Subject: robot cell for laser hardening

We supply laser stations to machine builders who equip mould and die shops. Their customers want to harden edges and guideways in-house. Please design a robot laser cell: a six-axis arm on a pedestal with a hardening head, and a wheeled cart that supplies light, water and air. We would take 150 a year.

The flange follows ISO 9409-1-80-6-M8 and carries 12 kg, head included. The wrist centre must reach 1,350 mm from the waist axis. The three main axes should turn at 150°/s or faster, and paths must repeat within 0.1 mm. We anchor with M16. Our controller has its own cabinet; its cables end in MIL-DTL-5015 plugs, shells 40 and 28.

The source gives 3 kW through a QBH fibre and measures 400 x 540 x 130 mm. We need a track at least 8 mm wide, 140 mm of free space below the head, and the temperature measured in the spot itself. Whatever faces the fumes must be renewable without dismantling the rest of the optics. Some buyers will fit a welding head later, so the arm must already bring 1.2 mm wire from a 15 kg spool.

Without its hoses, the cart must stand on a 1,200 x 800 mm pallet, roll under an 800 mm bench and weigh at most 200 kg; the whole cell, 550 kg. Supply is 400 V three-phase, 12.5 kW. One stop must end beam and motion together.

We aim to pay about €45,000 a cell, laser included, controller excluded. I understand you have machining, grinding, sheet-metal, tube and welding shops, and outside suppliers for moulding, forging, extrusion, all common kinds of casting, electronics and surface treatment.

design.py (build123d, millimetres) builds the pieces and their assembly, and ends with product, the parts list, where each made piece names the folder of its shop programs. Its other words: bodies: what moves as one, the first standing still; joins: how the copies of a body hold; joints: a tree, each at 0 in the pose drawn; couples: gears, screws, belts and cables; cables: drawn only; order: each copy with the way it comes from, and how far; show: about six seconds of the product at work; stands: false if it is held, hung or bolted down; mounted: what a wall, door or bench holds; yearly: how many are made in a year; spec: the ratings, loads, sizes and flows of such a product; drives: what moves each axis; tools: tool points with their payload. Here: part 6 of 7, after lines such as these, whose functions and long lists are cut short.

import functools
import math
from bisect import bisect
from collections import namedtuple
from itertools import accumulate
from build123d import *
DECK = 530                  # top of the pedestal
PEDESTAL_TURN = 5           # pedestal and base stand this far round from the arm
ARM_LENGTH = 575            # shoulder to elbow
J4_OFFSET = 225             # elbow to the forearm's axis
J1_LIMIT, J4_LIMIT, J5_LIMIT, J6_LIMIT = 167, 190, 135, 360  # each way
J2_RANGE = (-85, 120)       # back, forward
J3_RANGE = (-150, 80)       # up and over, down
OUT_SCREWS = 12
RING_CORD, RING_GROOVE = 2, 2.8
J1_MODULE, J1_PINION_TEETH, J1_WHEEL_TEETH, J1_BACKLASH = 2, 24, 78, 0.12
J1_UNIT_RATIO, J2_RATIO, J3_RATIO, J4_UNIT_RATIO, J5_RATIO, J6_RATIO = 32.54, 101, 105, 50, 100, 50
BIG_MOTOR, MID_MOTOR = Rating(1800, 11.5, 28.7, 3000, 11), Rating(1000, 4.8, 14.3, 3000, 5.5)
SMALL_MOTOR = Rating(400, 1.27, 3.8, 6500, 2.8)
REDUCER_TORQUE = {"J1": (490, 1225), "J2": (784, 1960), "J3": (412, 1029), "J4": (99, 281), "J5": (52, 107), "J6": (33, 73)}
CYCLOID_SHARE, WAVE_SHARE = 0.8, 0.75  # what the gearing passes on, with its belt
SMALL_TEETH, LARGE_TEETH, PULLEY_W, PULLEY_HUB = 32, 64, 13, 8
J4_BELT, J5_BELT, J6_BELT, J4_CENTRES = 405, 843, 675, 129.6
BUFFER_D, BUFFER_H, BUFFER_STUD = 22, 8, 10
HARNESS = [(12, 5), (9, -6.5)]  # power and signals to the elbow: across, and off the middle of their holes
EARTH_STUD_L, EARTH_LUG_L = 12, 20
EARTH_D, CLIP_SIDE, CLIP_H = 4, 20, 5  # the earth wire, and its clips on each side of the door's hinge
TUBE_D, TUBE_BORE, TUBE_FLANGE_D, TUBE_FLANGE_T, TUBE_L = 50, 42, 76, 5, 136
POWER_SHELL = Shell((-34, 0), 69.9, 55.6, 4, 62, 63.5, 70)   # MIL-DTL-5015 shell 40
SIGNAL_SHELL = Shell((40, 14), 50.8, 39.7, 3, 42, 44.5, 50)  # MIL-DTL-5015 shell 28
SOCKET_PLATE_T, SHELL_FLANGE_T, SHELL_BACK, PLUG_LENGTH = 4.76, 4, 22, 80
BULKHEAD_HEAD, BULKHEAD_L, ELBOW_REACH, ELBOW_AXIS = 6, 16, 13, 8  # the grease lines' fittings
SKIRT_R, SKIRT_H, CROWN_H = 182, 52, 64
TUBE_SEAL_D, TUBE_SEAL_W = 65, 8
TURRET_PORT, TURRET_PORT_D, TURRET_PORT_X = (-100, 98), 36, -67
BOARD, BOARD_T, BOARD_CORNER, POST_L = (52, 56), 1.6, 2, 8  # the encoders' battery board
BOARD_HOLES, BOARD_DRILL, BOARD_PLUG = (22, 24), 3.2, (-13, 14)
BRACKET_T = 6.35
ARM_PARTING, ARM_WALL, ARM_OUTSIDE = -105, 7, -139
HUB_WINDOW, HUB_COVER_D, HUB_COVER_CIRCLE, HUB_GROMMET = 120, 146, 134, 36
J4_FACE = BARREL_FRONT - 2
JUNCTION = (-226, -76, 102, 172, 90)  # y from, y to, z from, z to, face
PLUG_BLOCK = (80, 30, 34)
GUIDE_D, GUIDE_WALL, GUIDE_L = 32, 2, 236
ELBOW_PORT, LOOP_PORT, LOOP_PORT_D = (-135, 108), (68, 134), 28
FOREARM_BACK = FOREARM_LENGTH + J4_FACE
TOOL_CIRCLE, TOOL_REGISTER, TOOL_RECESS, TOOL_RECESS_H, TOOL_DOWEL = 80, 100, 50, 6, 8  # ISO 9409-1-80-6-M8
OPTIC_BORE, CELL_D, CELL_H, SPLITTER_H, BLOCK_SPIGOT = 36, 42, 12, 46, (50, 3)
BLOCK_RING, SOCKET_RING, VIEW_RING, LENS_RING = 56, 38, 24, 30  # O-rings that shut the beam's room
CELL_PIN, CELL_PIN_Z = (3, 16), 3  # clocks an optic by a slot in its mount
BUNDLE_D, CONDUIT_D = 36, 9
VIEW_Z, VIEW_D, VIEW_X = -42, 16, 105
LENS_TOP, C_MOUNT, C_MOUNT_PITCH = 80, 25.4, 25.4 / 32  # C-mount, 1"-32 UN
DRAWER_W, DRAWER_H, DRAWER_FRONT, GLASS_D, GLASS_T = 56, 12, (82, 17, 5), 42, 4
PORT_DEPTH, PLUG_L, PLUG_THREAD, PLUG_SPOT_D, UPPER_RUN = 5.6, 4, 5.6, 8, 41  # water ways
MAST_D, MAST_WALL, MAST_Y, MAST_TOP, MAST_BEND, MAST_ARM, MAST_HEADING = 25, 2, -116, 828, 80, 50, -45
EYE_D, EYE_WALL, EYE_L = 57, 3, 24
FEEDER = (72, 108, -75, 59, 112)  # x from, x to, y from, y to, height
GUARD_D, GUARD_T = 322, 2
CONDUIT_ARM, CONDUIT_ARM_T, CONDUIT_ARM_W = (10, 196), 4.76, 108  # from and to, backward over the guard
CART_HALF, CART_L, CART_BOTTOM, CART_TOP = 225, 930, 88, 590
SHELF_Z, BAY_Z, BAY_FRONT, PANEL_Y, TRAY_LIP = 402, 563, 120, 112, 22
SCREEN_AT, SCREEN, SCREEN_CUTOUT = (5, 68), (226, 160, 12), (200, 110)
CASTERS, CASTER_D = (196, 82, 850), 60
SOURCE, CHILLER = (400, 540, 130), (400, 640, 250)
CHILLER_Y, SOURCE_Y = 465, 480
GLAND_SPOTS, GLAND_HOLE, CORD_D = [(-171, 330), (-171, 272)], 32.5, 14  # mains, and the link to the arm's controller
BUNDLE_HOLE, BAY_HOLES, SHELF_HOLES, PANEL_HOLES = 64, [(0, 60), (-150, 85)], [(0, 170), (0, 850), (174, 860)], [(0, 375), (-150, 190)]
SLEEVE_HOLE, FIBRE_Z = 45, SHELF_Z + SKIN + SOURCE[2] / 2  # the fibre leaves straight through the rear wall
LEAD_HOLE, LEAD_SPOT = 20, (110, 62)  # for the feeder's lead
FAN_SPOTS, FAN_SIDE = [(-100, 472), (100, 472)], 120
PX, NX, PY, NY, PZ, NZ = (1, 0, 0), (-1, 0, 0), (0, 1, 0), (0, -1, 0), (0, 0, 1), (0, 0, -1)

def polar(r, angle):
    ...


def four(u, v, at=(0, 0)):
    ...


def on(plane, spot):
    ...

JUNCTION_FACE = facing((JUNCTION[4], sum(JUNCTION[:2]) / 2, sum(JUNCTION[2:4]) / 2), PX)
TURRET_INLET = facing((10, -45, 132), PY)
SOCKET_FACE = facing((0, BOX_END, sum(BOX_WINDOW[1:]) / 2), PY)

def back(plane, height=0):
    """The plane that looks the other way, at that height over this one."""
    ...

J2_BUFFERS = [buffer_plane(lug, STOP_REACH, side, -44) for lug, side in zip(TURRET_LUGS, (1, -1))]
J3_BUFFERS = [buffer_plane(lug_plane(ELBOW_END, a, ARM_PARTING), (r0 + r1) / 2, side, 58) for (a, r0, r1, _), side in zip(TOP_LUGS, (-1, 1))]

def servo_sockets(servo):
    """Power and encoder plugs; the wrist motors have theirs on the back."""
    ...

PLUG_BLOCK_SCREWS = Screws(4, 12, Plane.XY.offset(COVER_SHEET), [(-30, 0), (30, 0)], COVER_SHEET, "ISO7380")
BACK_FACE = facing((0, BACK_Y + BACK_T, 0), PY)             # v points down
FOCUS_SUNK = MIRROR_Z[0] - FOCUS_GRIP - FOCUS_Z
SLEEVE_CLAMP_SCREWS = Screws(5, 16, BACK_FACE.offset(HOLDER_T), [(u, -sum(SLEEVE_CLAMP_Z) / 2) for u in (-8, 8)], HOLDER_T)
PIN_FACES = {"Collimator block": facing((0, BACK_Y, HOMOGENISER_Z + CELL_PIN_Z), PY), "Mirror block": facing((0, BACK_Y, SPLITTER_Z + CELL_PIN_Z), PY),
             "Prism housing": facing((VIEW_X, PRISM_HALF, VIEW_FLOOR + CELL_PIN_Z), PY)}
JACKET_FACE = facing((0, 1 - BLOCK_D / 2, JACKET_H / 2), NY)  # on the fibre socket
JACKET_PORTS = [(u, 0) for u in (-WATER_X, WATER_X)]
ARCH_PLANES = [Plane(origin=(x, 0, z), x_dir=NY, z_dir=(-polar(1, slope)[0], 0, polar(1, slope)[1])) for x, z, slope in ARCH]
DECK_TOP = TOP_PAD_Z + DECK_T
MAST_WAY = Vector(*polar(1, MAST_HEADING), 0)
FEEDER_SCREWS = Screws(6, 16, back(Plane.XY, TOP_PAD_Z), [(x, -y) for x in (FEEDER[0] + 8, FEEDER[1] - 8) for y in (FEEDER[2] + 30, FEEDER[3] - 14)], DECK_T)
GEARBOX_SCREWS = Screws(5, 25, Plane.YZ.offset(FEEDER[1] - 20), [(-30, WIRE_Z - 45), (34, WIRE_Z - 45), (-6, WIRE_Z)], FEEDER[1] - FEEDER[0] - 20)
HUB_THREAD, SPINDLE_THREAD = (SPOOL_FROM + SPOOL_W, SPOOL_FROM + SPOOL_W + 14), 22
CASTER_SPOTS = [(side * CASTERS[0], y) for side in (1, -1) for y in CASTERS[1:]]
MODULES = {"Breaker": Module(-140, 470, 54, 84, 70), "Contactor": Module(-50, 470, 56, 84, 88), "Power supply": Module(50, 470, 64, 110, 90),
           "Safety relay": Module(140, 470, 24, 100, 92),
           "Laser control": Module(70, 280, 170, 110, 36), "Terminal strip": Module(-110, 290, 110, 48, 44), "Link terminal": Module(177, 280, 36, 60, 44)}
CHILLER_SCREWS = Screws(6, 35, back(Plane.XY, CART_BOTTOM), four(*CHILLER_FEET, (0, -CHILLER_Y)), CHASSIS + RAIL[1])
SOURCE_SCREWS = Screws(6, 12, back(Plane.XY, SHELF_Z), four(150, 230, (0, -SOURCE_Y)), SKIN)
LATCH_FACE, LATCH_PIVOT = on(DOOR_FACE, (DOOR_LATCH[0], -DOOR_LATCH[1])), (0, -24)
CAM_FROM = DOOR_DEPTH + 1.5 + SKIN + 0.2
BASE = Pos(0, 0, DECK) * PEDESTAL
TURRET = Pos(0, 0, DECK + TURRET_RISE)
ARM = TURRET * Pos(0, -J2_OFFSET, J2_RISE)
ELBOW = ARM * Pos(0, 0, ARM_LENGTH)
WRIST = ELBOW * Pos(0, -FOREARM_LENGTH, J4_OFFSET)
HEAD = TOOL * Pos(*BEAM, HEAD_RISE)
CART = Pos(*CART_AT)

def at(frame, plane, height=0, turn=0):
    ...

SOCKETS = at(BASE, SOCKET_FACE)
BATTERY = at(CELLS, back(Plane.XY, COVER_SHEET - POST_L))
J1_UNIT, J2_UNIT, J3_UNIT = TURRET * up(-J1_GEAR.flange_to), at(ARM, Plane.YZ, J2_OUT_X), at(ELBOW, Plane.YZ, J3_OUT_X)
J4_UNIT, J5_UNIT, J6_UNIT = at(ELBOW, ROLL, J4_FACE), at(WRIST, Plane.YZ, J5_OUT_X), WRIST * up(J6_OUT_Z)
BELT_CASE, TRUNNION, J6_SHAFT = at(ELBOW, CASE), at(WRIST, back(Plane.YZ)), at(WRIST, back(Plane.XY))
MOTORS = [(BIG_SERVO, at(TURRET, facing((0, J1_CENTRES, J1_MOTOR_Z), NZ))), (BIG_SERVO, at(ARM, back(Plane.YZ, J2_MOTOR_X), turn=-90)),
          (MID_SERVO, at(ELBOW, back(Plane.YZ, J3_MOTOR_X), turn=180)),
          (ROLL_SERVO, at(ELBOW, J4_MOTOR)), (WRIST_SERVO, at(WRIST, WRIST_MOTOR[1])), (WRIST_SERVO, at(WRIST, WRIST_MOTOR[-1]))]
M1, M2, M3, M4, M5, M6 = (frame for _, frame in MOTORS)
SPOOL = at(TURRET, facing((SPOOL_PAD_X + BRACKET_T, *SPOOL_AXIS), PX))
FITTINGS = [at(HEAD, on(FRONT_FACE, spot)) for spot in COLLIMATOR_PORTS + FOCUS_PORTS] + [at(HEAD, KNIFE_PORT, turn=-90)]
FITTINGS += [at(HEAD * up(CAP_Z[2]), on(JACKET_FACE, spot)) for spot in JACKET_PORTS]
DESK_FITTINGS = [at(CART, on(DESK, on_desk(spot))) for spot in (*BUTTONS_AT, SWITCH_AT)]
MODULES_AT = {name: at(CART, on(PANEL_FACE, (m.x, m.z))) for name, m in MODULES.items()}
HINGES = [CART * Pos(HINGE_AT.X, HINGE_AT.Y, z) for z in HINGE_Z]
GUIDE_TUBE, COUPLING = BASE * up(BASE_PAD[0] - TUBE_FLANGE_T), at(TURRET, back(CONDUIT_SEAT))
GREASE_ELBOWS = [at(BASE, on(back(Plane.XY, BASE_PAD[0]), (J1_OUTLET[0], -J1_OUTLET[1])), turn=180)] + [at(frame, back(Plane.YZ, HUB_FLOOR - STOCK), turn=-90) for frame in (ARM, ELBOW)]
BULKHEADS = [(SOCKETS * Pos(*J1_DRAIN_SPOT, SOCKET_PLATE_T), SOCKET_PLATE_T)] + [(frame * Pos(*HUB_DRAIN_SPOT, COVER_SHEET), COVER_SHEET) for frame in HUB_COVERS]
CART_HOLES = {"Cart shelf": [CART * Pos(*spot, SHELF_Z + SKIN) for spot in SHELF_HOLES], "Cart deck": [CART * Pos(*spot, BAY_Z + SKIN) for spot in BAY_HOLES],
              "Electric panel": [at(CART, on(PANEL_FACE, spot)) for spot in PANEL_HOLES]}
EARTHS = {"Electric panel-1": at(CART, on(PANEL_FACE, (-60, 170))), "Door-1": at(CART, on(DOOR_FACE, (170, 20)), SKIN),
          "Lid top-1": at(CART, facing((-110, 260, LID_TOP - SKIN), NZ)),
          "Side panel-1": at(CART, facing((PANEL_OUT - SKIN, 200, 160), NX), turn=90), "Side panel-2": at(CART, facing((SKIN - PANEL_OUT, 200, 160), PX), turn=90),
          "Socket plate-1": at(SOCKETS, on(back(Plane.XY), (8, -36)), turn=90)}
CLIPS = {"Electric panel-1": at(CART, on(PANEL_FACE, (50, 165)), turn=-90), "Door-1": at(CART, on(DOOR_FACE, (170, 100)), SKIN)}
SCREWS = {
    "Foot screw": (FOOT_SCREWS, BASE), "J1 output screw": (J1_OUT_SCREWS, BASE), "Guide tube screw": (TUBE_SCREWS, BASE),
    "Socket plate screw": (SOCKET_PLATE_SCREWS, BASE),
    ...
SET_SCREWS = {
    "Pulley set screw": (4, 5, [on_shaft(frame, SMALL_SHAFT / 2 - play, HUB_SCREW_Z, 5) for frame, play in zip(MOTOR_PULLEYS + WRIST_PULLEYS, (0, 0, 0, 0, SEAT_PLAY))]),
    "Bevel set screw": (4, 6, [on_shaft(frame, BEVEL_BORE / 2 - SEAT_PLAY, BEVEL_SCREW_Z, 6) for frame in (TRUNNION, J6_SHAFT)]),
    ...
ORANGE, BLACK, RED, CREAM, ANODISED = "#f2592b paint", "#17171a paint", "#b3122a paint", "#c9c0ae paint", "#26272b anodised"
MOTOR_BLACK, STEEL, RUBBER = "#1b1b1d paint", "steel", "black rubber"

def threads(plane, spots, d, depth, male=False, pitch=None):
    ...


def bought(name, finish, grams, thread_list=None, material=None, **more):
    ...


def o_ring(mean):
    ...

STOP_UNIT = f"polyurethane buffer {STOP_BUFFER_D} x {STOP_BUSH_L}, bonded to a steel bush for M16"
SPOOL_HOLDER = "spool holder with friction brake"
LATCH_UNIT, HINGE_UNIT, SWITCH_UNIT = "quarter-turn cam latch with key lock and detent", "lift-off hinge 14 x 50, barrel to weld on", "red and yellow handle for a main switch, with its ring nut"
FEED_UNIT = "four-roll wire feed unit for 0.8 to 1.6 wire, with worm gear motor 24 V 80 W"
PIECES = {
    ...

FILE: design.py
    "Tube seal": bought(f"radial shaft seal {TUBE_D} x {TUBE_SEAL_D} x {TUBE_SEAL_W}", RUBBER, 18, material="rubber NBR"),

    **{name: bought(label, RUBBER, grams, material="rubber EPDM") for name, label, grams in (
        ("Hub grommet", f"open cable grommet {HUB_GROMMET}", 8), ("Harness bush", f"split cable bush {HUB_GROMMET}, for two cables", 12),
        ("Inlet bush", f"cable bush {TURRET_PORT_D}", 4),
        ("Loop bush", f"cable bush {LOOP_PORT_D}", 3), ("Eye grommet", f"hose grommet {EYE_D - 2 * EYE_WALL}", 24), ("Cart grommet", f"cable grommet {BUNDLE_HOLE}", 9),
        ("Lead grommet", f"cable grommet {LEAD_HOLE}, gripping 6", 3), ("Sleeve grommet", f"split hose grommet {SLEEVE_HOLE}, gripping 36", 6))},
    "Tube bush": bought(f"end bush for tube {GUIDE_D}", "black plastic", 2, material="LDPE"),
    "Earth stud": bought(f"weld stud M5 x {EARTH_STUD_L}", "copper", 2, threads(Plane.XY.offset(EARTH_STUD_L), [(0, 0)], 5, EARTH_STUD_L - 1, True), "steel"),
    "Earth lug": bought("ring terminal M5 for the earth wire", "tin", 2, material="copper"), "Earth nut": {"bought": "ISO7040 M5"},
    "Hanger nut": {"bought": "ISO7040 M5"},
    "Cable clip": bought(f"self-adhesive cable clip {CLIP_SIDE} x {CLIP_SIDE}", "black plastic", 2, material="PA6"),
    **{f"{axis} buffer": bought(f"polyurethane buffer {BUFFER_D} x {BUFFER_H}, M6", RUBBER, 9, threads(Plane.XY, [(0, 0)], 6, BUFFER_STUD, True), "TPU")
       for axis in ("J2", "J3")},
    "J1 buffer": bought(STOP_UNIT, RUBBER, 20, material="TPU"), "J1 buffer bush": bought(STOP_UNIT, "zinc steel", 37, material="steel"),
    "Socket": bought("keyed circular socket with plug, MIL-DTL-5015 40-9, 47 poles, 500 V: one of 46 A, 22 of 23 A, 24 of 13 A", "aluminium", 480),
    "Signal socket": bought("keyed circular socket with plug, MIL-DTL-5015 28-21, 37 poles, 500 V 13 A", "aluminium", 230), "Standoff": {"bought": f"STANDOFF M3x{POST_L}"},
    "Plug block": bought("keyed plug block, 5 x 12 poles, 400 V 25 A", "grey plastic", 90, threads(Plane.XY, PLUG_BLOCK_SCREWS.spots, 4, 12), "PA6"),
    # The site sets an anchor in each of the floor plate's holes before the arm runs; one is drawn, and only above the floor
    "Anchor stud": {"bought": "ROD M16x70"}, "Anchor nut": {"bought": "ISO4032 M16"}, "Spindle nut": {"bought": "ISO7040 M12"}, "Caster nut": {"bought": "ISO7040 M12"},
    "Tool dowel": {"bought": f"ISO2338 {TOOL_DOWEL}x20"},

    "Cover glass": bought(f"protective window {GLASS_D} x {GLASS_T}, fused silica", "clear", 11, material="glass"),
    **{name: {**o_ring(mean), "material": "rubber FKM"} for name, mean in (
        ("Glass ring", GLASS_D - RING_CORD), ("Block ring", BLOCK_RING), ("Fibre socket ring", SOCKET_RING), ("Prism ring", VIEW_RING), ("Lens ring", LENS_RING))},
    "Optic pin": {"bought": "ISO2338 {}x{}".format(*CELL_PIN)}, "Cable tie": bought("cable tie 4.8 x 200", "white plastic", 1, material="PA6", flexible=True),
    "Sleeve clamp": bought(f"split hose clamp {BUNDLE_D} with two M5 inserts", "black plastic", 28, threads(BACK_FACE, SLEEVE_CLAMP_SCREWS.spots, 5, 14), "PA6"),
    # A 600 um fibre's 3 kW become a square spot of 10, 170 under the shield.
    **{name: bought(f"mounted fused-silica {kind}, {CELL_D} x {CELL_H}", "clear", 24, material="glass") for name, kind in (
        ("Collimating lens", "lens, 100 focal length"), ("Homogeniser", "lens array, 33 mrad square, with a clocking slot"), ("Focusing lens", "lens, 300 focal length"))},
    "Beam splitter": bought("mounted dichroic mirror, 45 degrees, with a clocking slot", "aluminium", 60),
    "Fold mirror": bought(f"rod mirror {VIEW_D}, 45 degrees, with a clocking slot", "chrome", 6, material="glass"),
    "Fibre socket": bought("water-cooled QBH fibre receptacle with its connector, 6 kW, 2 l/min", "stainless steel", 680, threads(JACKET_FACE, JACKET_PORTS, 5, PORT_DEPTH)),
    "Pyrometer lens": bought("C-mount lens, 50 focal length", ANODISED, 160, threads(Plane.XY.offset(LENS_TOP + 4), [(0, 0)], C_MOUNT, 4, True, C_MOUNT_PITCH)),
    "Pyrometer": bought("pyrometer camera 24 V, C-mount", "#b9b9b2 paint", 300, threads(back(Plane.XY, LENS_TOP), [(0, 0)], C_MOUNT, 6, pitch=C_MOUNT_PITCH)),
    "Mast plug": bought(f"ribbed tube plug {MAST_D}", "black plastic", 3, material="LDPE"),
    "Fitting": bought("push-in elbow M5 for 6 tube", "nickel brass", 9, threads(Plane.XY, [(0, 0)], 5, 4, True), "brass"),
    "Feeder block": bought(FEED_UNIT, "aluminium", 1400, threads(back(Plane.XY, DECK_TOP), FEEDER_SCREWS.spots, 6, 12)),
    "Feeder motor": bought(FEED_UNIT, MOTOR_BLACK, 2300, threads(Plane.YZ.offset(FEEDER[0]), GEARBOX_SCREWS.spots, 5, 12)),
    "Spool spindle": bought(SPOOL_HOLDER, "zinc steel", 330, threads(Plane.XY.offset(-BRACKET_T), [(0, 0)], 12, SPINDLE_THREAD, True)),
    "Conduit coupling": bought("wire conduit coupling M16", "brass", 38, threads(Plane.XY, [(0, 0)], 16, CONDUIT_ARM_T + 9, True, 1), "brass"),
    "Bulkhead nut": bought("lock nut M16 x 1", "nickel brass", 12, threads(Plane.XY.offset(6), [(0, 0)], 16, 6, pitch=1), "brass"),
    "Spool hub": bought(SPOOL_HOLDER, "black plastic", 210, threads(Plane.XY.offset(HUB_THREAD[1]), [(0, 0)], 48, HUB_THREAD[1] - HUB_THREAD[0], True, 3), "PA6"),
    "Spool nut": bought("spool nut M48 x 3", "black plastic", 45, threads(Plane.XY.offset(16), [(0, 0)], 48, 16, pitch=3), "PA6"),
    "Spool guard": bought(f"clear spool guard {GUARD_D}", "clear", 400, material="PC"),
    "Spool": bought("spool of welding wire 1.2, 15 kg", "#2b2b2e plastic", 700, material="PS"),
    "Wire coil": bought("spool of welding wire 1.2, 15 kg", "copper", 15000, material="steel"),

    "Caster": bought(f"braked swivel caster {CASTER_D}, M12 stem, 120 kg", MOTOR_BLACK, 520, threads(Plane.XY.offset(20), [(0, 0)], 12, 20, True)),
    "Chiller": bought("two-circuit water chiller 400 V 3.2 kW, 7 kW of cooling, with flow switch and a blower for a ducted outlet", "#d8d8d4 paint", 62000,
                      threads(back(Plane.XY), [(u, v + CHILLER_Y) for u, v in CHILLER_SCREWS.spots], 6, 14)),
    "Laser source": bought("water-cooled fibre laser source 3 kW, 400 V 9 kW", "#c4c6c8 paint", 48000,
                           threads(back(Plane.XY), [(u, v + SOURCE_Y) for u, v in SOURCE_SCREWS.spots], 6, 14)),
    "Fan": bought(f"fan {FAN_SIDE}, 24 V 6 W", "black plastic", 170, threads(Plane.XY, four(52.5, 52.5), 4, 25), "PBT-GF30"),
    "Air valve": bought("solenoid valve 24 V 2 W, normally shut, bulkhead M16, push-in ends", "aluminium", 110, threads(Plane.XY.offset(16), [(0, 0)], 16, 16, True, 1)),
    "Gland": bought("cable gland M32", "black plastic", 35, threads(Plane.XY, [(0, 0)], 32, 12, True, 1.5), "PA6"),
    "Gland nut": bought("lock nut M32", "black plastic", 6, threads(Plane.XY.offset(6), [(0, 0)], 32, 6, pitch=1.5), "PA6"),
    **{name: bought(label, "grey plastic", grams, material="PA6") for name, label, grams in (
        ("Breaker", "circuit breaker C25, 3 poles, 400 V", 360), ("Contactor", "contactor 400 V 32 A, coil 24 V", 520),
        ("Power supply", "power supply 400 V to 24 V 10 A, fused, short-circuit proof", 900),
        ("Safety relay", "safety relay 24 V, two channels", 190), ("Laser control", "laser and feeder controller 24 V", 480),
        ("Link terminal", "interface terminal 24 V, 16 poles, for the robot's stop channels and signals", 110),
        ("Terminal strip", "terminal strip 400 V 41 A with earth, fuses 20 A and 10 A", 240))},
    "Cord clamp": bought(f"cord clamp {CORD_D}", "black plastic", 4, material="PA6"), "Lid latch": bought("toggle latch with keeper", "zinc steel", 85),
    "Screen": bought("touch panel 9 inch, 24 V 8 W", "#cfcac4 plastic", 900, threads(back(Plane.XY), four(SCREEN[0] / 2 - 6, SCREEN[1] / 2 - 30), 4, 10), "ABS"),
    "Button": bought("push button 22, 24 V 3 A", "black plastic", 40, threads(Plane.XY, [(0, 0)], 22, 18, True, 1), "PA6"),
    "Main switch": bought("emergency main switch 400 V 32 A, 3 poles and two auxiliary contacts, all forced open by the handle, with IP20 terminal shrouds", "grey plastic", 160,
                          threads(Plane.XY.offset(12), [(0, 0)], 22, 12, True, 1), "PA6"),
    "Main switch plate": bought(SWITCH_UNIT, "#f0a81c plastic", 45, threads(back(Plane.XY), [(0, 0)], 22, 12, pitch=1), "PA6"),
    "Main switch knob": bought(SWITCH_UNIT, "#d8262c plastic", 20, material="PA6"),
    "Button nut": bought("ring nut M22 x 1", "black plastic", 3, threads(Plane.XY.offset(6), [(0, 0)], 22, 6, pitch=1), "PA6"),
    "Latch housing": bought(LATCH_UNIT, "#8e9290 plastic", 45, material="PA6"),
    "Latch handle": bought(LATCH_UNIT, "zinc", 70, threads(Plane.XY.offset(CAM_FROM + 2.8), [LATCH_PIVOT], 5, 11.8)),
    "Latch cam": bought("latch cam 48, square 8", "zinc steel", 20), "Hinge pin": bought(HINGE_UNIT, BLACK, 50, material="steel"),
    "Hinge barrel": bought(HINGE_UNIT, BLACK, 24, material="steel"),
    **{name: {"bought": fixing.bought, "finish": "zinc steel" if fixing.standard != "ISO4762" else "blackened steel"} for name, (fixing, _) in SCREWS.items()},
    **{name: {"bought": f"ISO4026 M{d}x{length}"} for name, (d, length, _) in SET_SCREWS.items()}}

COUNT = {**{name: len(fixing.spots) for name, (fixing, _) in SCREWS.items()}, **{name: len(places) for name, (_, _, places) in SET_SCREWS.items()},
         **dict.fromkeys(("Cable tie", "Chiller rail", "Air duct", "Foot dowel", "Mitre shim", "Mitre key", "Cartridge ring", "J2 buffer", "J3 buffer", "Hub cover", "Hub grommet", "Side frame", "Fan", "Gland", "Gland nut", "Lid side", "Button", "Button nut",
                          "Hinge pin", "Hinge barrel",
                          "Harness bush", "Tube bush", "Hanger bar", "Cable clip"), 2),
         **dict.fromkeys(("Standoff", "Caster", "Caster nut", "Lid latch", "Hanger nut"), 4), "Fitting": len(FITTINGS),
         **dict.fromkeys(("Grease elbow", "Grease bulkhead", "Output dowel", "Optic pin", "Block ring"), 3), **dict.fromkeys(("J2 output washer", "J3 output washer"), OUT_SCREWS),
         "Cart grommet": sum(map(len, CART_HOLES.values()))}


def named(text):
    """Copies from a list with commas; a name without its number stands for all its copies."""
    return [copy for name in text.split(", ") for copy in ([name] if name[-1].isdigit() and name[-2] == "-" else [f"{name}-{k + 1}" for k in range(COUNT.get(name, 1))])]


def housing(servo, k=1):
    return ", ".join(f"{servo} {part}-{k}" for part in ("stator", "brake", "encoder"))


def motor(servo, k=1):
    return f"{housing(servo, k)}, {servo} rotor-{k}"


def wave_unit(axis):
    return f"{axis} circular spline, {axis} flexspline, {axis} wave generator"


def bearing(k):
    return f"Shaft bearing inner-{k}, Shaft bearing outer-{k}"


BODIES = {
    "ground": "Floor plate",
    "turret": f"Turret, Tube seal, J1 reducer case, J1 reducer ring, J1 case screw, J1 stop screw, J1 buffer, J1 buffer bush, {housing('Big servo')}, {housing('Big servo', 2)}, Big servo ring-1, Big servo ring-2, J1 motor screw, J2 motor screw, "
              "J2 reducer case, J2 reducer ring, J2 case screw, Cell cover, Standoff, Battery board, Board screw, Cell cover screw, J2 buffer, Grease plug-1, Grease plug-2, "
              "Grease plug-5, Grease plug-6, Inlet bush, Harness bush-1, Conduit arm, Conduit coupling, Bulkhead nut-1, Spool bracket, Spool bracket screw, Spool guard, Spool spindle, Spindle nut",
    "lower arm": "Lower arm, J2 reducer carrier, J2 output screw, J3 reducer carrier, J3 output screw, J2 output ring, J3 output ring, Hub cover, Hub grommet, Hub cover screw, J3 buffer, "
                 "J2 output washer, J3 output washer, Output dowel-2, Output dowel-3, Grease elbow-2, Grease elbow-3, Grease bulkhead-2, Grease bulkhead-3, Bulkhead nut-4, Bulkhead nut-5, "
                 "Outlet plug-2, Outlet plug-3",
    "elbow": f"Elbow housing, J3 reducer case, J3 reducer ring, J3 case screw, {housing('J3 servo')}, J3 servo ring, J3 motor screw, Grease plug-3, Grease plug-4, Junction cover, Plug block, Plug block screw, Junction screw, "
             f"J4 circular spline, J4 fixed screw, Belt case, Belt case screw, Sleeve bearing outer, Motor plate-1, J4 plate screw, {housing('J4 servo')}, J4 motor screw, J4 belt, Belt cover, Tube bearing, Belt cover screw, "
             "Harness bush-2, Loop bush, Mast deck, Mast foot, Mast plate, Mast plate screw, Mast, Mast eye, Eye grommet, Mast plug, Deck screw, Feeder block, Feeder motor, Gearbox screw, Feeder screw",
    "forearm": f"Forearm, J4 flexspline, J4 output screw, J5 circular spline, J5 case screw, Cheek bearing outer, {housing('Wrist servo')}, {housing('Wrist servo', 2)}, Motor plate-2, Motor plate-3, "
               "J5 motor screw, J6 motor screw, J5 plate screw, J6 plate screw, J5 belt, J6 belt, Left cover, Right cover, Left cover screw, Right cover screw, Tube collar, Wrist cable tube, Tube bush",
    "wrist": "Wrist body, J5 flexspline, J5 output screw, Trunnion, Trunnion screw, Cheek bearing inner, Shaft bearing outer-1, Shaft bearing outer-2, Shaft bearing outer-3, J6 housing, J6 circular spline, J6 case screw, "
             "J5 output ring, Cartridge ring, Cross shaft seal, J6 shaft seal, Grease plug-7, Grease plug-8",
    "tool": "Tool flange, J6 flexspline, J6 output screw, Tool dowel, Head arm, Tool screw, Back plate, Head arm screw, Head cap, Collimator block, Mirror block, Focus block, Collimator back screw, Mirror back screw, "
            "Focus back screw, Cap screw, Collimator screw, Head sole, Sole screw, Glass drawer, Cover glass, Drawer screw, Collimating lens, Homogeniser, Focusing lens, Beam splitter, Fibre socket, Fibre socket screw, Prism housing, Prism screw, Fold mirror, "
            "Pyrometer lens, Pyrometer, Lens set screw, Fitting, Water plug, Post clamp, Clamp screw, Shield post, Air knife, Post set screw, Shield, Shield screw, "
            "Glass ring, Block ring, Fibre socket ring, Prism ring, Lens ring, Optic pin, Focus screw, Front screw, Sleeve holder, Holder screw, Sleeve clamp, Sleeve clamp screw, Cable tie",
    "J1 input": "J1 centre gear", "J1 rotor": "Big servo rotor-1, J1 pinion, Pinion set screw", "J2 rotor": "Big servo rotor-2, J2 input gear, J2 input screw",
    "J3 rotor": "J3 servo rotor, J3 input gear, J3 input screw",
    "J4 input": "J4 wave generator, Roll sleeve, Sleeve bearing inner, Large pulley, Sleeve key, Sleeve set screw", "J4 rotor": "J4 servo rotor, Motor pulley-1, Pulley set screw-1",
    "J5 input": "J5 wave generator, Wrist pulley-1, Pulley set screw-4", "J5 rotor": "Wrist servo rotor-1, Motor pulley-2, Pulley set screw-2",
    "J6 input": "J6 wave generator, J6 shaft, Coupling set screw, Shaft bearing inner-3, Mitre gear-2, Mitre shim-2, Mitre key-2, Bevel set screw-2",
    "J6 cross shaft": "Cross shaft, Shaft bearing inner-1, Shaft bearing inner-2, Spacer, Mitre gear-1, Mitre shim-1, Mitre key-1, Bevel set screw-1, Wrist pulley-2, Pulley key, Pulley set screw-5",
    "J6 rotor": "Wrist servo rotor-2, Motor pulley-3, Pulley set screw-3",
    "spool": "Spool hub, Spool, Wire coil, Spool nut", "door": "Door, Latch housing, Hinge barrel, Earth stud-2, Earth lug-2, Earth nut-2, Cable clip-2",
    "door latch": "Latch handle, Latch cam, Cam screw"}


def joined(kind, first, others):
    return [[a, b, kind] for a in named(first) for b in named(others)]


def paired(kind, name, hosts):
    """Each copy of a piece with its own host."""
    return [[f"{name}-{k + 1}", host, kind] for k, host in enumerate(hosts)]


JOINS = [*joined("weld", "Column", "Floor plate, Top plate"), *joined("weld", "Mast foot", "Mast deck, Mast"), *joined("weld", "Mast", "Mast deck, Mast eye"),
         *joined("press", "Tube collar", "Forearm"), *joined("glue", "Wrist cable tube", "Tube collar"), *joined("snap", "Tube bearing", "Belt cover"),
         *joined("press", "Foot dowel", "Top plate"), *paired("press", "Output dowel", named("J1 reducer carrier, J2 reducer carrier, J3 reducer carrier")),
         *joined("press", "Cross shaft seal", "Trunnion"), *joined("press", "J6 shaft seal", "J6 housing"),
         *joined("weld", "Side frame", "Cart floor, Cart shelf, Cart deck, Rear wall, Electric panel"), *joined("weld", "Lid top", "Lid side, Grip liner"),
         *joined("weld", "Grip liner", "Grip bar"), *joined("weld", "Cart floor", "Chiller rail, Air duct"), *joined("weld", "Rear wall", "Air duct"),
         *joined("weld", "Door", "Hinge barrel"),
         *joined("weld", "Side panel-1", "Panel rim-1, Panel rim-2"), *joined("weld", "Side panel-2", "Panel rim-3, Panel rim-4"),
         *joined("snap", "Latch housing", "Door"),
         *joined("press", "Standoff", "Cell cover"), *joined("press", "Tube seal", "Turret"), *joined("press", "Tool dowel", "Tool flange"),
         *joined("glue", "Fold mirror", "Prism housing"), *paired("press", "Optic pin", named(", ".join(PIN_FACES))),
         *joined("press", "Mast plug", "Mast"), *joined("weld", "Spool bracket", "Conduit arm"), *paired("weld", "Earth stud", EARTHS),
         *paired("glue", "Cable clip", CLIPS),
         *paired("glue", "Water plug", named("Focus block, Focus block, Collimator block")),
         *paired("glue", "Grease plug", named("Turret, Turret, Elbow housing, Elbow housing, Turret, Turret, Wrist body, Wrist body")),
         *paired("glue", "Outlet plug", named("Grease bulkhead")), *paired("glue", "Pulley set screw",
                                                              named("Motor pulley-1, Motor pulley-2, Motor pulley-3, Wrist pulley-1, Wrist pulley-2")),
         *paired("glue", "Bevel set screw", named("Mitre gear-1, Mitre gear-2")), *paired("glue", "Sleeve set screw", named("Roll sleeve, Large pulley")),
         *joined("glue", "Coupling set screw", "J6 shaft"),
         *joined("glue", "Pinion set screw", "J1 pinion"), *joined("glue", "J2 input screw", "Big servo rotor-2"), *joined("glue", "J3 input screw", "J3 servo rotor"),
         *joined("glue", "Shaft bearing inner-2", "Cross shaft"),
         *paired("press", "Harness bush", named("Turret, Elbow housing")), *joined("press", "Inlet bush", "Turret"), *joined("press", "Loop bush", "Elbow housing"),
         *joined("press", "Tube bush", "Wrist cable tube"),
         *paired("snap", "Cart grommet", [f"{sheet}-1" for sheet, frames in CART_HOLES.items() for _ in frames]), *joined("snap", "Lead grommet", "Cart floor"),
         *joined("snap", "Sleeve grommet", "Rear wall"),
         *joined("snap", "Eye grommet", "Mast eye"),
         *joined("press", "Sleeve bearing inner", "Roll sleeve"), *joined("press", "Cheek bearing inner", "Trunnion"),
         *joined("press", "Shaft bearing inner-1", "Cross shaft"), *joined("glue", "Shaft bearing outer-1, Shaft bearing outer-2", "Trunnion"),
         *joined("press", "Shaft bearing inner-3", "J6 shaft"), *joined("glue", "Shaft bearing outer-3", "J6 housing"), *joined("snap", "Hub grommet-1", "Hub cover-1"),
         *joined("snap", "Hub grommet-2", "Hub cover-2")]


# ======================================================================== Motion
def point(frame, *local):
    return [round(v, 3) + 0 for v in (frame * Pos(*local)).position]


def way(frame, local=PZ):
    return [round(b - a, 4) + 0 for a, b in zip(frame.position, (frame * Pos(*local)).position)]


def hinge(name, parent, body, frame, axis=PZ, span=None, **more):
    return {"name": name, "type": "hinge", "on": parent, "moves": body, "at": point(frame, 0, 0, 0), "axis": way(frame, axis),
            **({"range": list(span)} if span else {}), **more}


# The ranges are the bare arm's. The controller keeps the head off the forearm and the pedestal, and the sleeve from winding up; no range can say so
JOINTS = [
    hinge("J1", "ground", "turret", TURRET, PZ, (PEDESTAL_TURN - J1_LIMIT, PEDESTAL_TURN + J1_LIMIT)), hinge("J2", "turret", "lower arm", ARM, PX, J2_RANGE),
    hinge("J3", "lower arm", "elbow", ELBOW, PX, J3_RANGE),
    hinge("J4", "elbow", "forearm", J4_UNIT, PZ, (-J4_LIMIT, J4_LIMIT)), hinge("J5", "forearm", "wrist", WRIST, PX, (-90 - J5_LIMIT, J5_LIMIT - 90)),
    hinge("J6", "wrist", "tool", J6_UNIT, PZ, (-J6_LIMIT, J6_LIMIT)),
    *(hinge(body, parent, body, frame, axis) for body, parent, frame, axis in (
        ("J1 input", "turret", J1_UNIT, PZ), ("J1 rotor", "turret", M1, NZ), ("J2 rotor", "turret", M2, NZ), ("J3 rotor", "elbow", M3, NZ),
        ("J4 input", "elbow", BELT_CASE, PZ), ("J4 rotor", "elbow", M4, PZ),
        ("J5 input", "forearm", J5_UNIT, PZ), ("J5 rotor", "forearm", M5, PZ), ("J6 input", "wrist", J6_SHAFT, NZ), ("J6 cross shaft", "wrist", TRUNNION, PZ),
        ("J6 rotor", "forearm", M6, PZ))),
    hinge("spool", "turret", "spool", SPOOL, holds_by=named("Spool spindle, Spool hub")),
    hinge("door", "ground", "door", HINGES[0], PZ, (0, 110), after={"door latch": 90}, holds_by="hand"),
    hinge("door latch", "door", "door latch", at(CART, on(LATCH_FACE, LATCH_PIVOT)), NZ, (0, 90), holds_by=named("Latch housing, Latch handle"))]


def couple(follows, drive, between, **more):
    return {"follows": follows, "drive": drive, "between": named(between), **more}


J1_STAGE = J1_WHEEL_TEETH / J1_PINION_TEETH
COUPLES = [
    couple("J1 input", "J1", "J1 centre gear, J1 reducer carrier", ratio=J1_UNIT_RATIO, unit=True),
    couple("J1 rotor", "J1 input", "J1 pinion, J1 centre gear", ratio=-J1_STAGE),
    couple("J2 rotor", "J2", "J2 input gear, J2 reducer carrier", ratio=J2_RATIO, unit=True),
    couple("J3 rotor", "J3", "J3 input gear, J3 reducer carrier", ratio=-J3_RATIO, unit=True),
    couple("J4 input", "J4", "J4 wave generator, J4 flexspline", ratio=-J4_UNIT_RATIO, unit=True),
    couple("J4 rotor", "J4 input", "Motor pulley-1, Large pulley", belt="J4 belt-1"),
    couple("J5 input", "J5", "J5 wave generator, J5 flexspline", ratio=-J5_RATIO, unit=True),
    couple("J5 rotor", "J5 input", "Motor pulley-2, Wrist pulley-1", belt="J5 belt-1"),
    couple("J6 input", "J6", "J6 wave generator, J6 flexspline", ratio=-J6_RATIO, unit=True), couple("J6 cross shaft", "J6 input", "Mitre gear-1, Mitre gear-2", ratio=1),
    couple("J6 rotor", "J6 cross shaft", "Motor pulley-3, Wrist pulley-2", belt="J6 belt-1")]


def servo_drive(joint, servo, k, rating, ratio, share, speed, **more):
    """Rated and peak are the lesser of the reducer's and of the motor's through the gearing."""
    rated, peak = (min(limit, int(torque * ratio * share)) for limit, torque in zip(REDUCER_TORQUE[joint], (rating.rated, rating.peak)))
    return {"joint": joint, "by": [f"{servo} stator-{k}", f"{servo} rotor-{k}"], "rated": rated, "peak": peak, "speed": min(speed, int(6 * rating.rpm / ratio)),
            "brake": True, **more}


DRIVES = [servo_drive("J1", "Big servo", 1, BIG_MOTOR, J1_STAGE * J1_UNIT_RATIO, CYCLOID_SHARE, 169),
          servo_drive("J2", "Big servo", 2, BIG_MOTOR, J2_RATIO, CYCLOID_SHARE, 169),
          servo_drive("J3", "J3 servo", 1, MID_MOTOR, J3_RATIO, CYCLOID_SHARE, 169),
          servo_drive("J4", "J4 servo", 1, SMALL_MOTOR, J4_UNIT_RATIO * LARGE_TEETH / SMALL_TEETH, WAVE_SHARE, 301),
          servo_drive("J5", "Wrist servo", 1, SMALL_MOTOR, J5_RATIO, WAVE_SHARE, 220),
          servo_drive("J6", "Wrist servo", 2, SMALL_MOTOR, J6_RATIO, WAVE_SHARE, 743, **{"with": "J5"})]


# ======================================================================== Order of assembly
def put(text, direction=None, travel=None, **more):
    copies = [text] if text[0] == "@" else named(text)
    return {"put": copies, **({"from": list(direction), "travel": travel} if direction else {}), **more}


def group(name, direction, travel, *steps, **more):
    flat = [step for some in steps for step in (some if isinstance(some, list) else [some])]
    return [{"group": name, "steps": flat}, put("@" + name, direction, travel, **more)]


def drive(name, k=None, extra=0):
    """Screws go in along their own axes."""
    if name in SET_SCREWS:
        _, length, places = SET_SCREWS[name]
        return [put(f"{name}-{n + 1}", way(place), length + 6 + extra) for n, place in enumerate(places) if k in (None, n + 1)]
    fixing, frame = SCREWS[name]
    return put(name, way(at(frame, fixing.plane)), fixing.length + 6 + extra)


def belt_drive(axis, k, frame):
    """A wrist motor on its plate, with its pulley."""
    side = way(frame)
    return [*group(f"{axis} motor", side, 190, put(motor("Wrist servo", k)), put(f"Motor plate-{k + 1}", side, 40), drive(f"{axis} motor screw"),
                   put(f"Motor pulley-{k + 1}", side, 30), drive("Pulley set screw", k + 1)),
            drive(f"{axis} plate screw"), put(f"{axis} belt", in_place="wound")]


def grease_outlet(k):
    """A bulkhead in its sheet, with nut and plug."""
    frame = BULKHEADS[k - 1][0]
    return [put(f"Grease bulkhead-{k}", way(frame), 20), put(f"Bulkhead nut-{k + 2}", way(frame, NZ), 20), *drive("Outlet plug", k)]


def mitre(k, side):
    """Shim, key and gear on a shaft's end."""
    frame = (TRUNNION, J6_SHAFT)[k - 1]
    return [put(f"Mitre shim-{k}", side, 25), put(f"Mitre key-{k}", way(frame, PX), 25), put(f"Mitre gear-{k}", side, 30), *drive("Bevel set screw", k)]


def earth(sheet, *parts):
    """Parts of a sheet's earth point: stud, lug, nut."""
    return [put(f"Earth {part}-{list(EARTHS).index(sheet) + 1}", way(EARTHS[sheet]), 14) for part in parts]


HEAD_FRONT, HEAD_BACK, HEAD_SIDE = way(HEAD, NY), way(HEAD, PY), way(HEAD, PX)
NUT_WAYS = [[[0, 0, 70], [-x / 4, 0, 0], [0, -160, 0]] if y < PANEL_Y else [[0, 0, 70], [0, -120, 0], [x / 2, 0, 0]] for x, y in CASTER_SPOTS]
ON_DESK, UNDER_DESK = way(DESK_FITTINGS[0]), way(DESK_FITTINGS[0], NZ)

ORDER = [step for some in [
    put("Floor plate"), put("Column", PZ, 30), put("Top plate", PZ, 30), put("Foot dowel", PZ, 20), put("Anchor stud", PZ, 40), put("Anchor nut", PZ, 60),
    group("J1", PZ, 40, put("Turret"), put("Tube seal", NZ, 80), put("J1 buffer, J1 buffer bush", NZ, 10), drive("J1 stop screw"),
          # The dowel is pressed on the bench, over a forked anvil that slides in between the carrier's back and the centre gear's wheel.
          group("J1 reducer", NZ, 70, put("J1 reducer carrier, J1 reducer case, J1 centre gear"), put("Output dowel-1", NZ, 15), put("J1 reducer ring", PZ, 50)),
          drive("J1 case screw"), put("J1 output ring", NZ, 10), put("Base", NZ, 80), drive("J1 output screw"), put("Grease elbow-1", NZ, 15),
          group("guide tube", NZ, 240, put("Guide tube"), put("Tube ring", in_place="opened")), drive("Guide tube screw"),
          group("socket plate", way(SOCKETS), 40, put("Socket plate"), earth("Socket plate-1", "stud", "lug", "nut"), grease_outlet(1),
                put("Socket, Signal socket", way(SOCKETS), 40), drive("Socket screw"), drive("Signal socket screw")), drive("Socket plate screw")),
    drive("Foot screw"), drive("Grease plug", 5), drive("Grease plug", 6), put("Inlet bush", PY, 20), put("Harness bush-1", NX, 25),
    group("J1 motor", PZ, 80, put(motor("Big servo")), put("Big servo ring-1", NZ, 70), put("J1 pinion", NZ, 60), drive("Pinion set screw")), drive("J1 motor screw"),
    group("J2 reducer", NX, 80, put("J2 reducer case, J2 reducer carrier"), put("J2 reducer ring", PX, 20)), drive("J2 case screw"),
    [put(f"J2 buffer-{k + 1}", way(at(TURRET, plane)), 16) for k, plane in enumerate(J2_BUFFERS)],
    put("J2 output ring", NX, 10), put("Output dowel-2", NX, 15), put("Lower arm", NX, 120), put("J2 output washer", NX, 60), drive("J2 output screw"),
    group("J2 motor", PX, 180, put(motor("Big servo", 2)), put("Big servo ring-2", NX, 70), put("J2 input gear", NX, 60), drive("J2 input screw")),
    drive("J2 motor screw"),
    [put(f"J3 buffer-{k + 1}", way(at(ARM, plane)), 16) for k, plane in enumerate(J3_BUFFERS)],
    group("elbow", PX, 140, put("Elbow housing"), group("J3 reducer", NX, 90, put("J3 reducer case, J3 reducer carrier"), put("J3 reducer ring", PX, 20)),
          drive("J3 case screw"),
          put("J3 output ring", NX, 10), put("Output dowel-3", NX, 15), put("Harness bush-2", NX, 20), put("Loop bush", PY, 20)),
    put("J3 output washer", NX, 60), drive("J3 output screw"),
    group("J3 motor", PX, 130, put(motor("J3 servo")), put("J3 servo ring", NX, 60), put("J3 input gear", NX, 50), drive("J3 input screw")), drive("J3 motor screw"),
    *(drive("Grease plug", k) for k in (1, 2, 3, 4)), put("Grease elbow-2, Grease elbow-3", NX, 60),
    group("forearm", NY, GUIDE_L + 10, put("Forearm"),
          group("cable tube", PY, 30, put("Tube collar"), put("Wrist cable tube", PY, 20), put("Tube bush-1", PY, 12), put("Tube bush-2", NY, 12)),
          put(wave_unit("J4"), PY, GUIDE_L), drive("J4 output screw"),
          group("roll sleeve", PY, 160, put("Roll sleeve"), put("Sleeve bearing inner, Sleeve bearing outer", PY, 50)), drive("Sleeve set screw", 1)),
    drive("J4 fixed screw"),
    group("belt case", PY, 160, put("Belt case"), put("Motor plate-1", PY, 40), drive("J4 plate screw"), put(motor("J4 servo"), NY, 50), drive("J4 motor screw"),
          put("Motor pulley-1", PY, 40), drive("Pulley set screw", 1)),
    drive("Belt case screw"), put("Sleeve key", path=[[0, 0, 6], [0, 40, 0]]), put("Large pulley", PY, 40), drive("Sleeve set screw", 2), put("J4 belt", in_place="wound"),
    group("belt cover", PY, 20, put("Belt cover"), put("Tube bearing", PY, 10)), drive("Belt cover screw"),
    put("Wrist body", NY, 140),
    group("J5 reducer", PX, 70, put(wave_unit("J5")), put("J5 output ring", NX, 10), put("Wrist pulley-1", PX, 30), drive("Pulley set screw", 4)), drive("J5 case screw"),
    drive("J5 output screw"),
    group("J6 cartridge", NZ, 100, put("J6 housing"), put("J6 shaft seal", NZ, 80), put("Cartridge ring-2", in_place="opened"), put(bearing(3), PZ, 20),
          group("J6 reducer", NZ, 110, put(wave_unit("J6")), put("J6 shaft", PZ, 40), drive("Coupling set screw")), mitre(2, PZ)), drive("J6 case screw"),
    group("trunnion", NX, 110, put("Trunnion"), put("Cheek bearing inner, Cheek bearing outer", PX, 60), put("Cartridge ring-1", in_place="opened"),
          put("Cross shaft seal", NX, 25), group("cross shaft", PX, 110, put("Cross shaft"), put(bearing(1), NX, 100)), put(bearing(2), NX, 40), put("Spacer", NX, 40),
          put("Pulley key", way(TRUNNION, PX), 10), put("Wrist pulley-2", NX, 30), drive("Pulley set screw", 5), mitre(1, PX)), drive("Trunnion screw"),
    drive("Grease plug", 7), drive("Grease plug", 8),
    belt_drive("J5", 1, M5), belt_drive("J6", 2, M6), put("Left cover", PX, 50), drive("Left cover screw"), put("Right cover", NX, 50), drive("Right cover screw"),
    put("Tool flange", NZ, 30), drive("J6 output screw"), put("Tool dowel", NZ, 20),
    [step for k in (1, 2) for step in group(f"hub cover {k}", NX, 20, put(f"Hub cover-{k}"), put(f"Hub grommet-{k}", NX, 10), grease_outlet(k + 1))], drive("Hub cover screw"),
    group("junction", PX, 50, put("Junction cover"), put("Plug block", NX, 10), drive("Plug block screw")), drive("Junction screw"),
    group("battery", PX, 40, put("Cell cover"), put("Standoff", PX, 15), put("Battery board", NX, 10), drive("Board screw")), drive("Cell cover screw"),

    put("Head arm", NZ, 20), drive("Tool screw"), put("Back plate", HEAD_FRONT, 20), drive("Head arm screw"),
    group("optics", HEAD_FRONT, 30, put("Focus block"), put("Focusing lens", PZ, 25), put("Block ring-1", PZ, 10), put("Mirror block", PZ, 15), drive("Focus screw", extra=FOCUS_SUNK),
          put("Optic pin-2", HEAD_BACK, 20), put("Beam splitter", PZ, 60), put("Block ring-2", PZ, 10), put("Collimator block", PZ, 15), drive("Collimator screw"),
          put("Optic pin-1", HEAD_BACK, 20), put("Homogeniser", PZ, 35), put("Collimating lens", PZ, 25), drive("Water plug", extra=10), put("Block ring-3", PZ, 10),
          put("Head cap", PZ, 15), drive("Cap screw"), put("Fibre socket ring", PZ, 10), put("Fibre socket", PZ, 20), drive("Fibre socket screw"), put("Head sole", NZ, 10),
          drive("Sole screw"), drive("Front screw")),
    drive("Collimator back screw"), drive("Mirror back screw"), drive("Focus back screw"),
    group("sleeve holder", PZ, 50, put("Sleeve holder"), put("Sleeve clamp", HEAD_FRONT, 10), drive("Sleeve clamp screw")),
    drive("Holder screw"), put("Cable tie", in_place="tied"),
    group("drawer", HEAD_FRONT, 80, put("Glass drawer"), put("Cover glass", PZ, 12), put("Glass ring", PZ, 10)), drive("Drawer screw"), put("Prism ring", HEAD_SIDE, 10),
    group("prism", HEAD_SIDE, 15, put("Prism housing"), put("Optic pin-3", HEAD_BACK, 20), put("Fold mirror", PZ, 55)), drive("Prism screw"),
    put("Lens ring", PZ, 10), put("Pyrometer lens", PZ, 25), drive("Lens set screw"),
    put("Pyrometer", PZ, 10),
    put("Post clamp", HEAD_SIDE, 15), drive("Clamp screw"), put("Shield post", NZ, 70), drive("Post set screw", 1), put("Air knife", NZ, 55), drive("Post set screw", 2),
    put("Shield", NZ, 10), drive("Shield screw"),
    [put(f"Fitting-{k + 1}", way(frame), 10) for k, frame in enumerate(FITTINGS)],

    group("mast", PZ, 20, put("Mast deck"), put("Mast foot", PZ, 20), put("Mast", PY, 40), put("Mast plate", NY, 30), drive("Mast plate screw"), put("Mast eye", PZ, 70)), drive("Deck screw"),
    put("Mast plug", MAST_WAY, 20), put("Eye grommet", MAST_WAY, 32),
    group("feeder", PX, 110, put("Feeder block, Feeder motor"), drive("Gearbox screw")), drive("Feeder screw"),
    group("spool holder", PX, 20, put("Spool bracket"), put("Conduit arm", NX, 10), put("Conduit coupling", way(COUPLING), 20),
          put("Bulkhead nut-1", way(COUPLING, NZ), 14),
          put("Spool guard", PX, 130), put("Spool spindle, Spool hub", PX, 40), put("Spindle nut", NX, 30)), drive("Spool bracket screw"),
    put("Spool, Wire coil", PX, 140), put("Spool nut", PX, 25),

    group("cart", PX, 100, put("Cart floor"), put("Chiller rail, Air duct", PZ, 30), put("Side frame-1", PX, 40), put("Cart shelf", NX, 40), put("Cart deck", NX, 40), put("Electric panel", NX, 40),
          put("Side frame-2", NX, 40),
          put("Rear wall", PY, 40), earth("Electric panel-1", "stud", "lug", "nut"), put("Cable clip-1", NY, 12), put("Caster", NZ, 30),
          [put(f"Caster nut-{k + 1}", path=path) for k, path in enumerate(NUT_WAYS)],
          put("Lead grommet", PZ, 10), put("Sleeve grommet", PY, 10),
          [put(f"Cart grommet-{k + 1}", way(frame), 10) for k, frame in enumerate(frame for frames in CART_HOLES.values() for frame in frames)],
          put("Air valve", path=[[0, -170, 0], [480, 0, 0]]), put("Bulkhead nut-2", PY, 20), put("Fan", path=[[0, -150, 0], [480, 0, 0]]), drive("Fan screw"),
          put("Gland", PY, 20), put("Gland nut", path=[[0, -180, 0], [480, 0, 0]]),
          put("Laser source", PX, 480), put("Source screw", path=[[0, 0, -40], [480, 0, 0]]), put("Chiller", PX, 480), drive("Chiller screw"),
          put(", ".join(MODULES), NY, 130), drive("Module screw"), put("Cord clamp", PZ, 30), drive("Cord clamp screw"),
          group("door", None, None, put("Door"), put("Hinge barrel, Hinge pin", PX, 20), earth("Door-1", "stud", "lug", "nut"), put("Cable clip-2", PY, 12),
                put("Latch housing, Latch handle", NY, 45), put("Latch cam", PY, 10), drive("Cam screw"), path=[[20, 0, 0], [0, -80, 0]]), drive("Hinge screw"),
          group("lid", PZ, 40, put("Lid top"), put("Lid side-1", PX, 10), put("Lid side-2", NX, 10), put("Grip liner", NY, 80), put("Grip bar", NY, 30),
                earth("Lid top-1", "stud", "lug", "nut"), put("Screen", ON_DESK, 40),
                drive("Screen screw"), put("Button", ON_DESK, 50),
                put("Button nut", UNDER_DESK, 45), put("Main switch", UNDER_DESK, 20), put("Main switch plate, Main switch knob", ON_DESK, 20)),
          drive("Lid screw"), put("Lid latch-1, Lid latch-2", PX, 10), drive("Right latch screw"), put("Lid latch-3, Lid latch-4", NX, 10), drive("Left latch screw"),
          group("right panel", PX, 30, put("Side panel-1"), put("Panel rim-1, Panel rim-2", NX, 10), earth("Side panel-1", "stud", "lug", "nut"), put("Holster", PX, 10),
                drive("Holster screw"),
                put("Hanger bar", NX, 14), put("Hanger", PX, 10), drive("Hanger screw"), put("Hanger nut", PX, 12)), drive("Right panel screw"),
          group("left panel", NX, 30, put("Side panel-2"), put("Panel rim-3, Panel rim-4", PX, 10), earth("Side panel-2", "stud", "lug", "nut")),
          drive("Left panel screw")),
] for step in (some if isinstance(some, list) else [some])]


# ======================================================================== Cables
def run(body, frame, *points):
    """Points (x, y, z) of a link, each with the cable's way there if that is set."""
    return [(body, Vector(point(frame, *p[:3])), Vector(way(frame, p[3])).normalized() if p[3:] else None) for p in points]


def cable(d, finish, *runs):
    stations = [station for some in runs for station in some]
    places = [place for _, place, _ in stations]
    chords = [b - a for a, b in zip(places, places[1:])]
    ways = [set_way or (a / a.dot(a) + b / b.dot(b)).normalized() for (_, _, set_way), a, b in zip(stations, chords[:1] + chords, chords + chords[-1:])]
    return {"d": d, "finish": finish, "through": [[body, [round(v, 1) for v in place], [round(v, 3) for v in heading]]
                                                  for (body, place, _), heading in zip(stations, ways)]}


def motor_plug(body, axis, k):
    """Power (0) or encoder (1)."""
    servo, frame = MOTORS[axis - 1]
    return run(body, at(frame, servo_sockets(servo)[k]), (0, 0, servo.socket * (0.8 if k or servo.rear else 1), NZ))


def through_j1(x, y):
    """From the power socket (x < 0) or the signal socket, up the guide tube."""
    u, v = (POWER_SHELL if x < 0 else SIGNAL_SHELL).at
    return (run("ground", SOCKETS, (u + x - math.copysign(8, x), v - 0.7 * y, SOCKET_PLATE_T - SHELL_BACK, NZ))
            + run("ground", BASE, (1.6 * x, 180, 45 + y), (x, y + 56, 30 + 0.7 * y, NY), (x, y, 88, PZ))
            + run("turret", TURRET, (x, y, CROWN_H + 4, PZ)))


def to_elbow(aside):
    """Through the turret, into the lower arm on the J2 axis, out of it on the J3 axis and on to the plug block.
    Only the bushes on turret and elbow grip it, so its twist spreads over the 1.2 m between them."""
    (inlet_x, inlet_y, inlet_z), (port_y, port_z), inside = TURRET_INLET.origin, TURRET_PORT, ARM_PARTING - 7
    return (run("turret", TURRET, (inlet_x + aside, inlet_y - 4, inlet_z, NY), (-42, port_y - aside, port_z, NX), (-115, port_y - aside, port_z, NX),
                (-198, -146 - aside, 178, PZ))
            + run("lower arm", ARM, (-199, -aside + 8, -52, PZ), (ARM_OUTSIDE - 12, -aside, -2, PX), (inside, -aside, 40, PZ), (inside, -aside, ARM_LENGTH - 40, PZ),
                  (ARM_OUTSIDE - 12, -aside, ARM_LENGTH + 2, NX))
            + run("elbow", ELBOW, (-200, -42 - aside, 34), (-172, -112 - aside, 90), (-95, ELBOW_PORT[0] - aside, ELBOW_PORT[1], PX),
                  (-45, ELBOW_PORT[0] - aside, ELBOW_PORT[1], PX),
                  (28, -148 - aside, 134, PX), (JUNCTION[4] - PLUG_BLOCK[2], -148 - aside, 134, PX)))


def from_plug_block(angle, r=8.4):
    u, v = polar(r, angle)
    return run("elbow", ELBOW, *((LOOP_PORT[0] + u, y, LOOP_PORT[1] + v, PY) for y in (JUNCTION_FACE.origin.Y + PLUG_BLOCK[0] / 2, JUNCTION[1] + 6)))


def to_wrist(angle, u, v):
    """Round the loop behind the elbow, and along the J4 axis."""
    return (from_plug_block(angle) + run("elbow", ELBOW, (62 + u, 70, 126 - v), (36 + u, 160 + v, 195), (6 + u, 85, 262 + v), (u, -40, J4_OFFSET + v, NY),
                                         (u, J4_FACE - 10, J4_OFFSET + v, NY))
            + run("forearm", WRIST, (u, FOREARM_BACK - 24, v, NY)))


def terminal(name, side, u=0, leaving=False):
    """On a module's top (1) or bottom (-1)."""
    module = MODULES[name]
    return run("ground", MODULES_AT[name], (u, side * module.high / 2, 0.4 * module.deep, (0, side if leaving else -side, 0)))


def in_cart(*points):
    return run("ground", CART, *points)


def earth_wire(sheet, *points):
    """From the terminal strip to a sheet's stud."""
    return cable(EARTH_D, EARTH_GREEN, *points, run("door" if sheet == "Door-1" else "ground", EARTHS[sheet], (0, EARTH_LUG_L, 3.5, NY)))


def into_sleeve(angle, hole=SHELF_HOLES[1]):
    """Up through a hole in the shelf, and into the sleeve beside the fibre."""
    (u, v), (x, y) = polar(11, angle), hole
    across = [(x - 56, y - 14 - v, FIBRE_Z + v - 6, NX), (52, y - 14 - v, FIBRE_Z + v - 6, NX)] if x else []
    return in_cart((x + 1.2 * u, y - v, SHELF_Z, PZ), *across, (u, CART_L - 10, FIBRE_Z + v, PY))


def hose(k, *points):
    """From a slit in the sleeve to a fitting on the head."""
    return cable(6, HOSE, over_head(2), run("tool", HEAD, *points), run("tool", FITTINGS[k], (0, 13, 8, NY)))


def over_head(*stations, aside=0):
    return [some for k in stations for some in run("tool", at(HEAD, ARCH_PLANES[k]), (aside, 0, 0, PZ))]


def grease_line(body, k, *points):
    return cable(6, HOSE, run(body, GREASE_ELBOWS[k], (0, ELBOW_REACH, ELBOW_AXIS, PY)), *points, run(body, BULKHEADS[k][0], (0, 0, -BULKHEAD_L, PZ)))


WORLD, WIRE_X, CONDUIT = Location(), (FEEDER[0] + FEEDER[1]) / 2 + 8, "#f0481c plastic"
HOSE, EARTH_GREEN, CHILLER_BACK, SOURCE_BACK = "#b9bcbd plastic", "#7fae2a plastic", CHILLER_Y + CHILLER[1] / 2 + 10, SOURCE_Y + SOURCE[1] / 2 + 14
# Supplies and what they feed; the arm's controller stands in a cabinet of its own.
#   Controller, six servo drivers, 3 x 220 V, each limited to its motor's or its reducer's peak (J1 and J2 28 A, J3 17 A, J4 to J6 9 A, for 3 s): power socket -> J1 and J2 motors (4 x 1.5 mm2 and a
#     brake pair each), and by the 12 harness (4 x 1 and 12 x 0.5 mm2, four brake pairs) to the plug block -> J3, J4, J5 and J6 motors. Earth: power socket -> the stud on the socket plate, and a core to each motor's frame.
#     Poles of the power socket: two of 23 A for each phase of J1 and J2, one for each phase of J3 and for their earths; 13 A for J4 to J6 and the brakes; 46 A for the frame's earth.
#     The signal socket has a smaller shell, so neither plug fits the other's socket.
#   Controller, 24 V 5 A: the six brakes, each on its driver's brake output, in the motor's power cable. Its stop circuit opens the drivers' contactor, and the brakes close.
#   Controller, 5 V 1.5 A: signal socket -> J1 and J2 encoders, and by the 9 harness to the plug block -> J3 to J6 encoders. Battery board, 3.6 V: keeps the encoders' turns, by the signal socket.
#   Cart mains, 3 x 400 V 25 A, with earth: gland -> main and emergency switch -> breaker -> contactor -> terminal strip -> laser source (14 A, fused 20 A) and chiller (6 A, fused 10 A); breaker -> power supply.
#     Earth goes unswitched to the terminal strip, and from there to a stud on the frame, the door, the lid and each side panel.
#   Cart, 24 V 10 A: power supply -> safety relay (each channel tripped by its own auxiliary contact in the main switch, through one lead of 4 x 0.14 mm2; drives the contactor's coil; in the controller's stop circuit by the link cable) and laser control
#     -> screen, buttons, fans, air valve, the source's gate input, the chiller's flow switch, the wire feeder (3.5 A) and the pyrometer.
#   Link cable, 24 V: controller -> link terminal -> safety relay (two stop channels) and laser control (from the robot: beam on, air on, wire on, 0 to 10 V for the power; to it: ready, fault).
#   In the sleeve, from the cart's rear wall to the head: fibre, four water hoses, the air hose and the pyrometer's lead. They are drawn only up to its ends
CABLES = [
    *(cable(d, RUBBER, run("ground", SOCKETS, (u, v, SOCKET_PLATE_T + PLUG_LENGTH, PZ), (u - 12, v + 8, 200), (u - 40, 120, 340), (u - 90, 400, 420),
                           (u - 150, DECK + SOCKET_FACE.origin.Z - 12, 600, PZ))) for d, (u, v) in ((20, POWER_SHELL.at), (16, SIGNAL_SHELL.at))),
    grease_line("ground", 0, run("ground", BASE, (2, 100, 80, PY), (28, 200, 78))), grease_line("lower arm", 1), grease_line("lower arm", 2),
    cable(8, RUBBER, through_j1(-12, -3), run("turret", TURRET, (-4, -16, 168, PZ)), motor_plug("turret", 1, 0)),
    cable(6, RUBBER, through_j1(13, 0), run("turret", TURRET, (22, -8, 170), (4, -2, 250, PZ)), motor_plug("turret", 1, 1)),
    cable(8, RUBBER, through_j1(-4, -12), run("turret", TURRET, (8, -6, 150), (40, 10, 245), (104, 2, 292, PX)), motor_plug("turret", 2, 0)),
    cable(6, RUBBER, through_j1(8, -11), run("turret", TURRET, (26, 10, 150), (62, 22, 236), (150, 8, 268), (218, -36, 286)), motor_plug("turret", 2, 1)),
    cable(4, RUBBER, through_j1(1, 0), run("turret", TURRET, (10, -47, 120, NY), (45, -72, 124, PX)), run("turret", BATTERY, (*BOARD_PLUG, BOARD_T + 6, NZ))),
    *(cable(d, RUBBER, through_j1(*spot), to_elbow(-off)) for (d, off), spot in zip(HARNESS, ((-6, 11), (7, 12)))),
    cable(7, RUBBER, from_plug_block(0, 0), run("elbow", ELBOW, (74, -42, 132)), motor_plug("elbow", 3, 0)),
    cable(5, RUBBER, from_plug_block(-50), run("elbow", ELBOW, (100, -28, 124), (150, -4, 98)), motor_plug("elbow", 3, 1)),
    cable(6, RUBBER, from_plug_block(0), run("elbow", ELBOW, (102, -42, 134, PX), (J4_CENTRES, -70, 134, NY), (J4_CENTRES, -128, 144, NY)), motor_plug("elbow", 4, 0)),
    cable(5, RUBBER, from_plug_block(50), run("elbow", ELBOW, (104, -34, 142, PX), (138, -70, 138, NY), (134, -185, 142, NY)), motor_plug("elbow", 4, 1)),
    cable(5, RUBBER, to_wrist(205, -3, -3), run("forearm", WRIST, (-36, 418, 8), (-72, 380, 36)), motor_plug("forearm", 5, 0)),
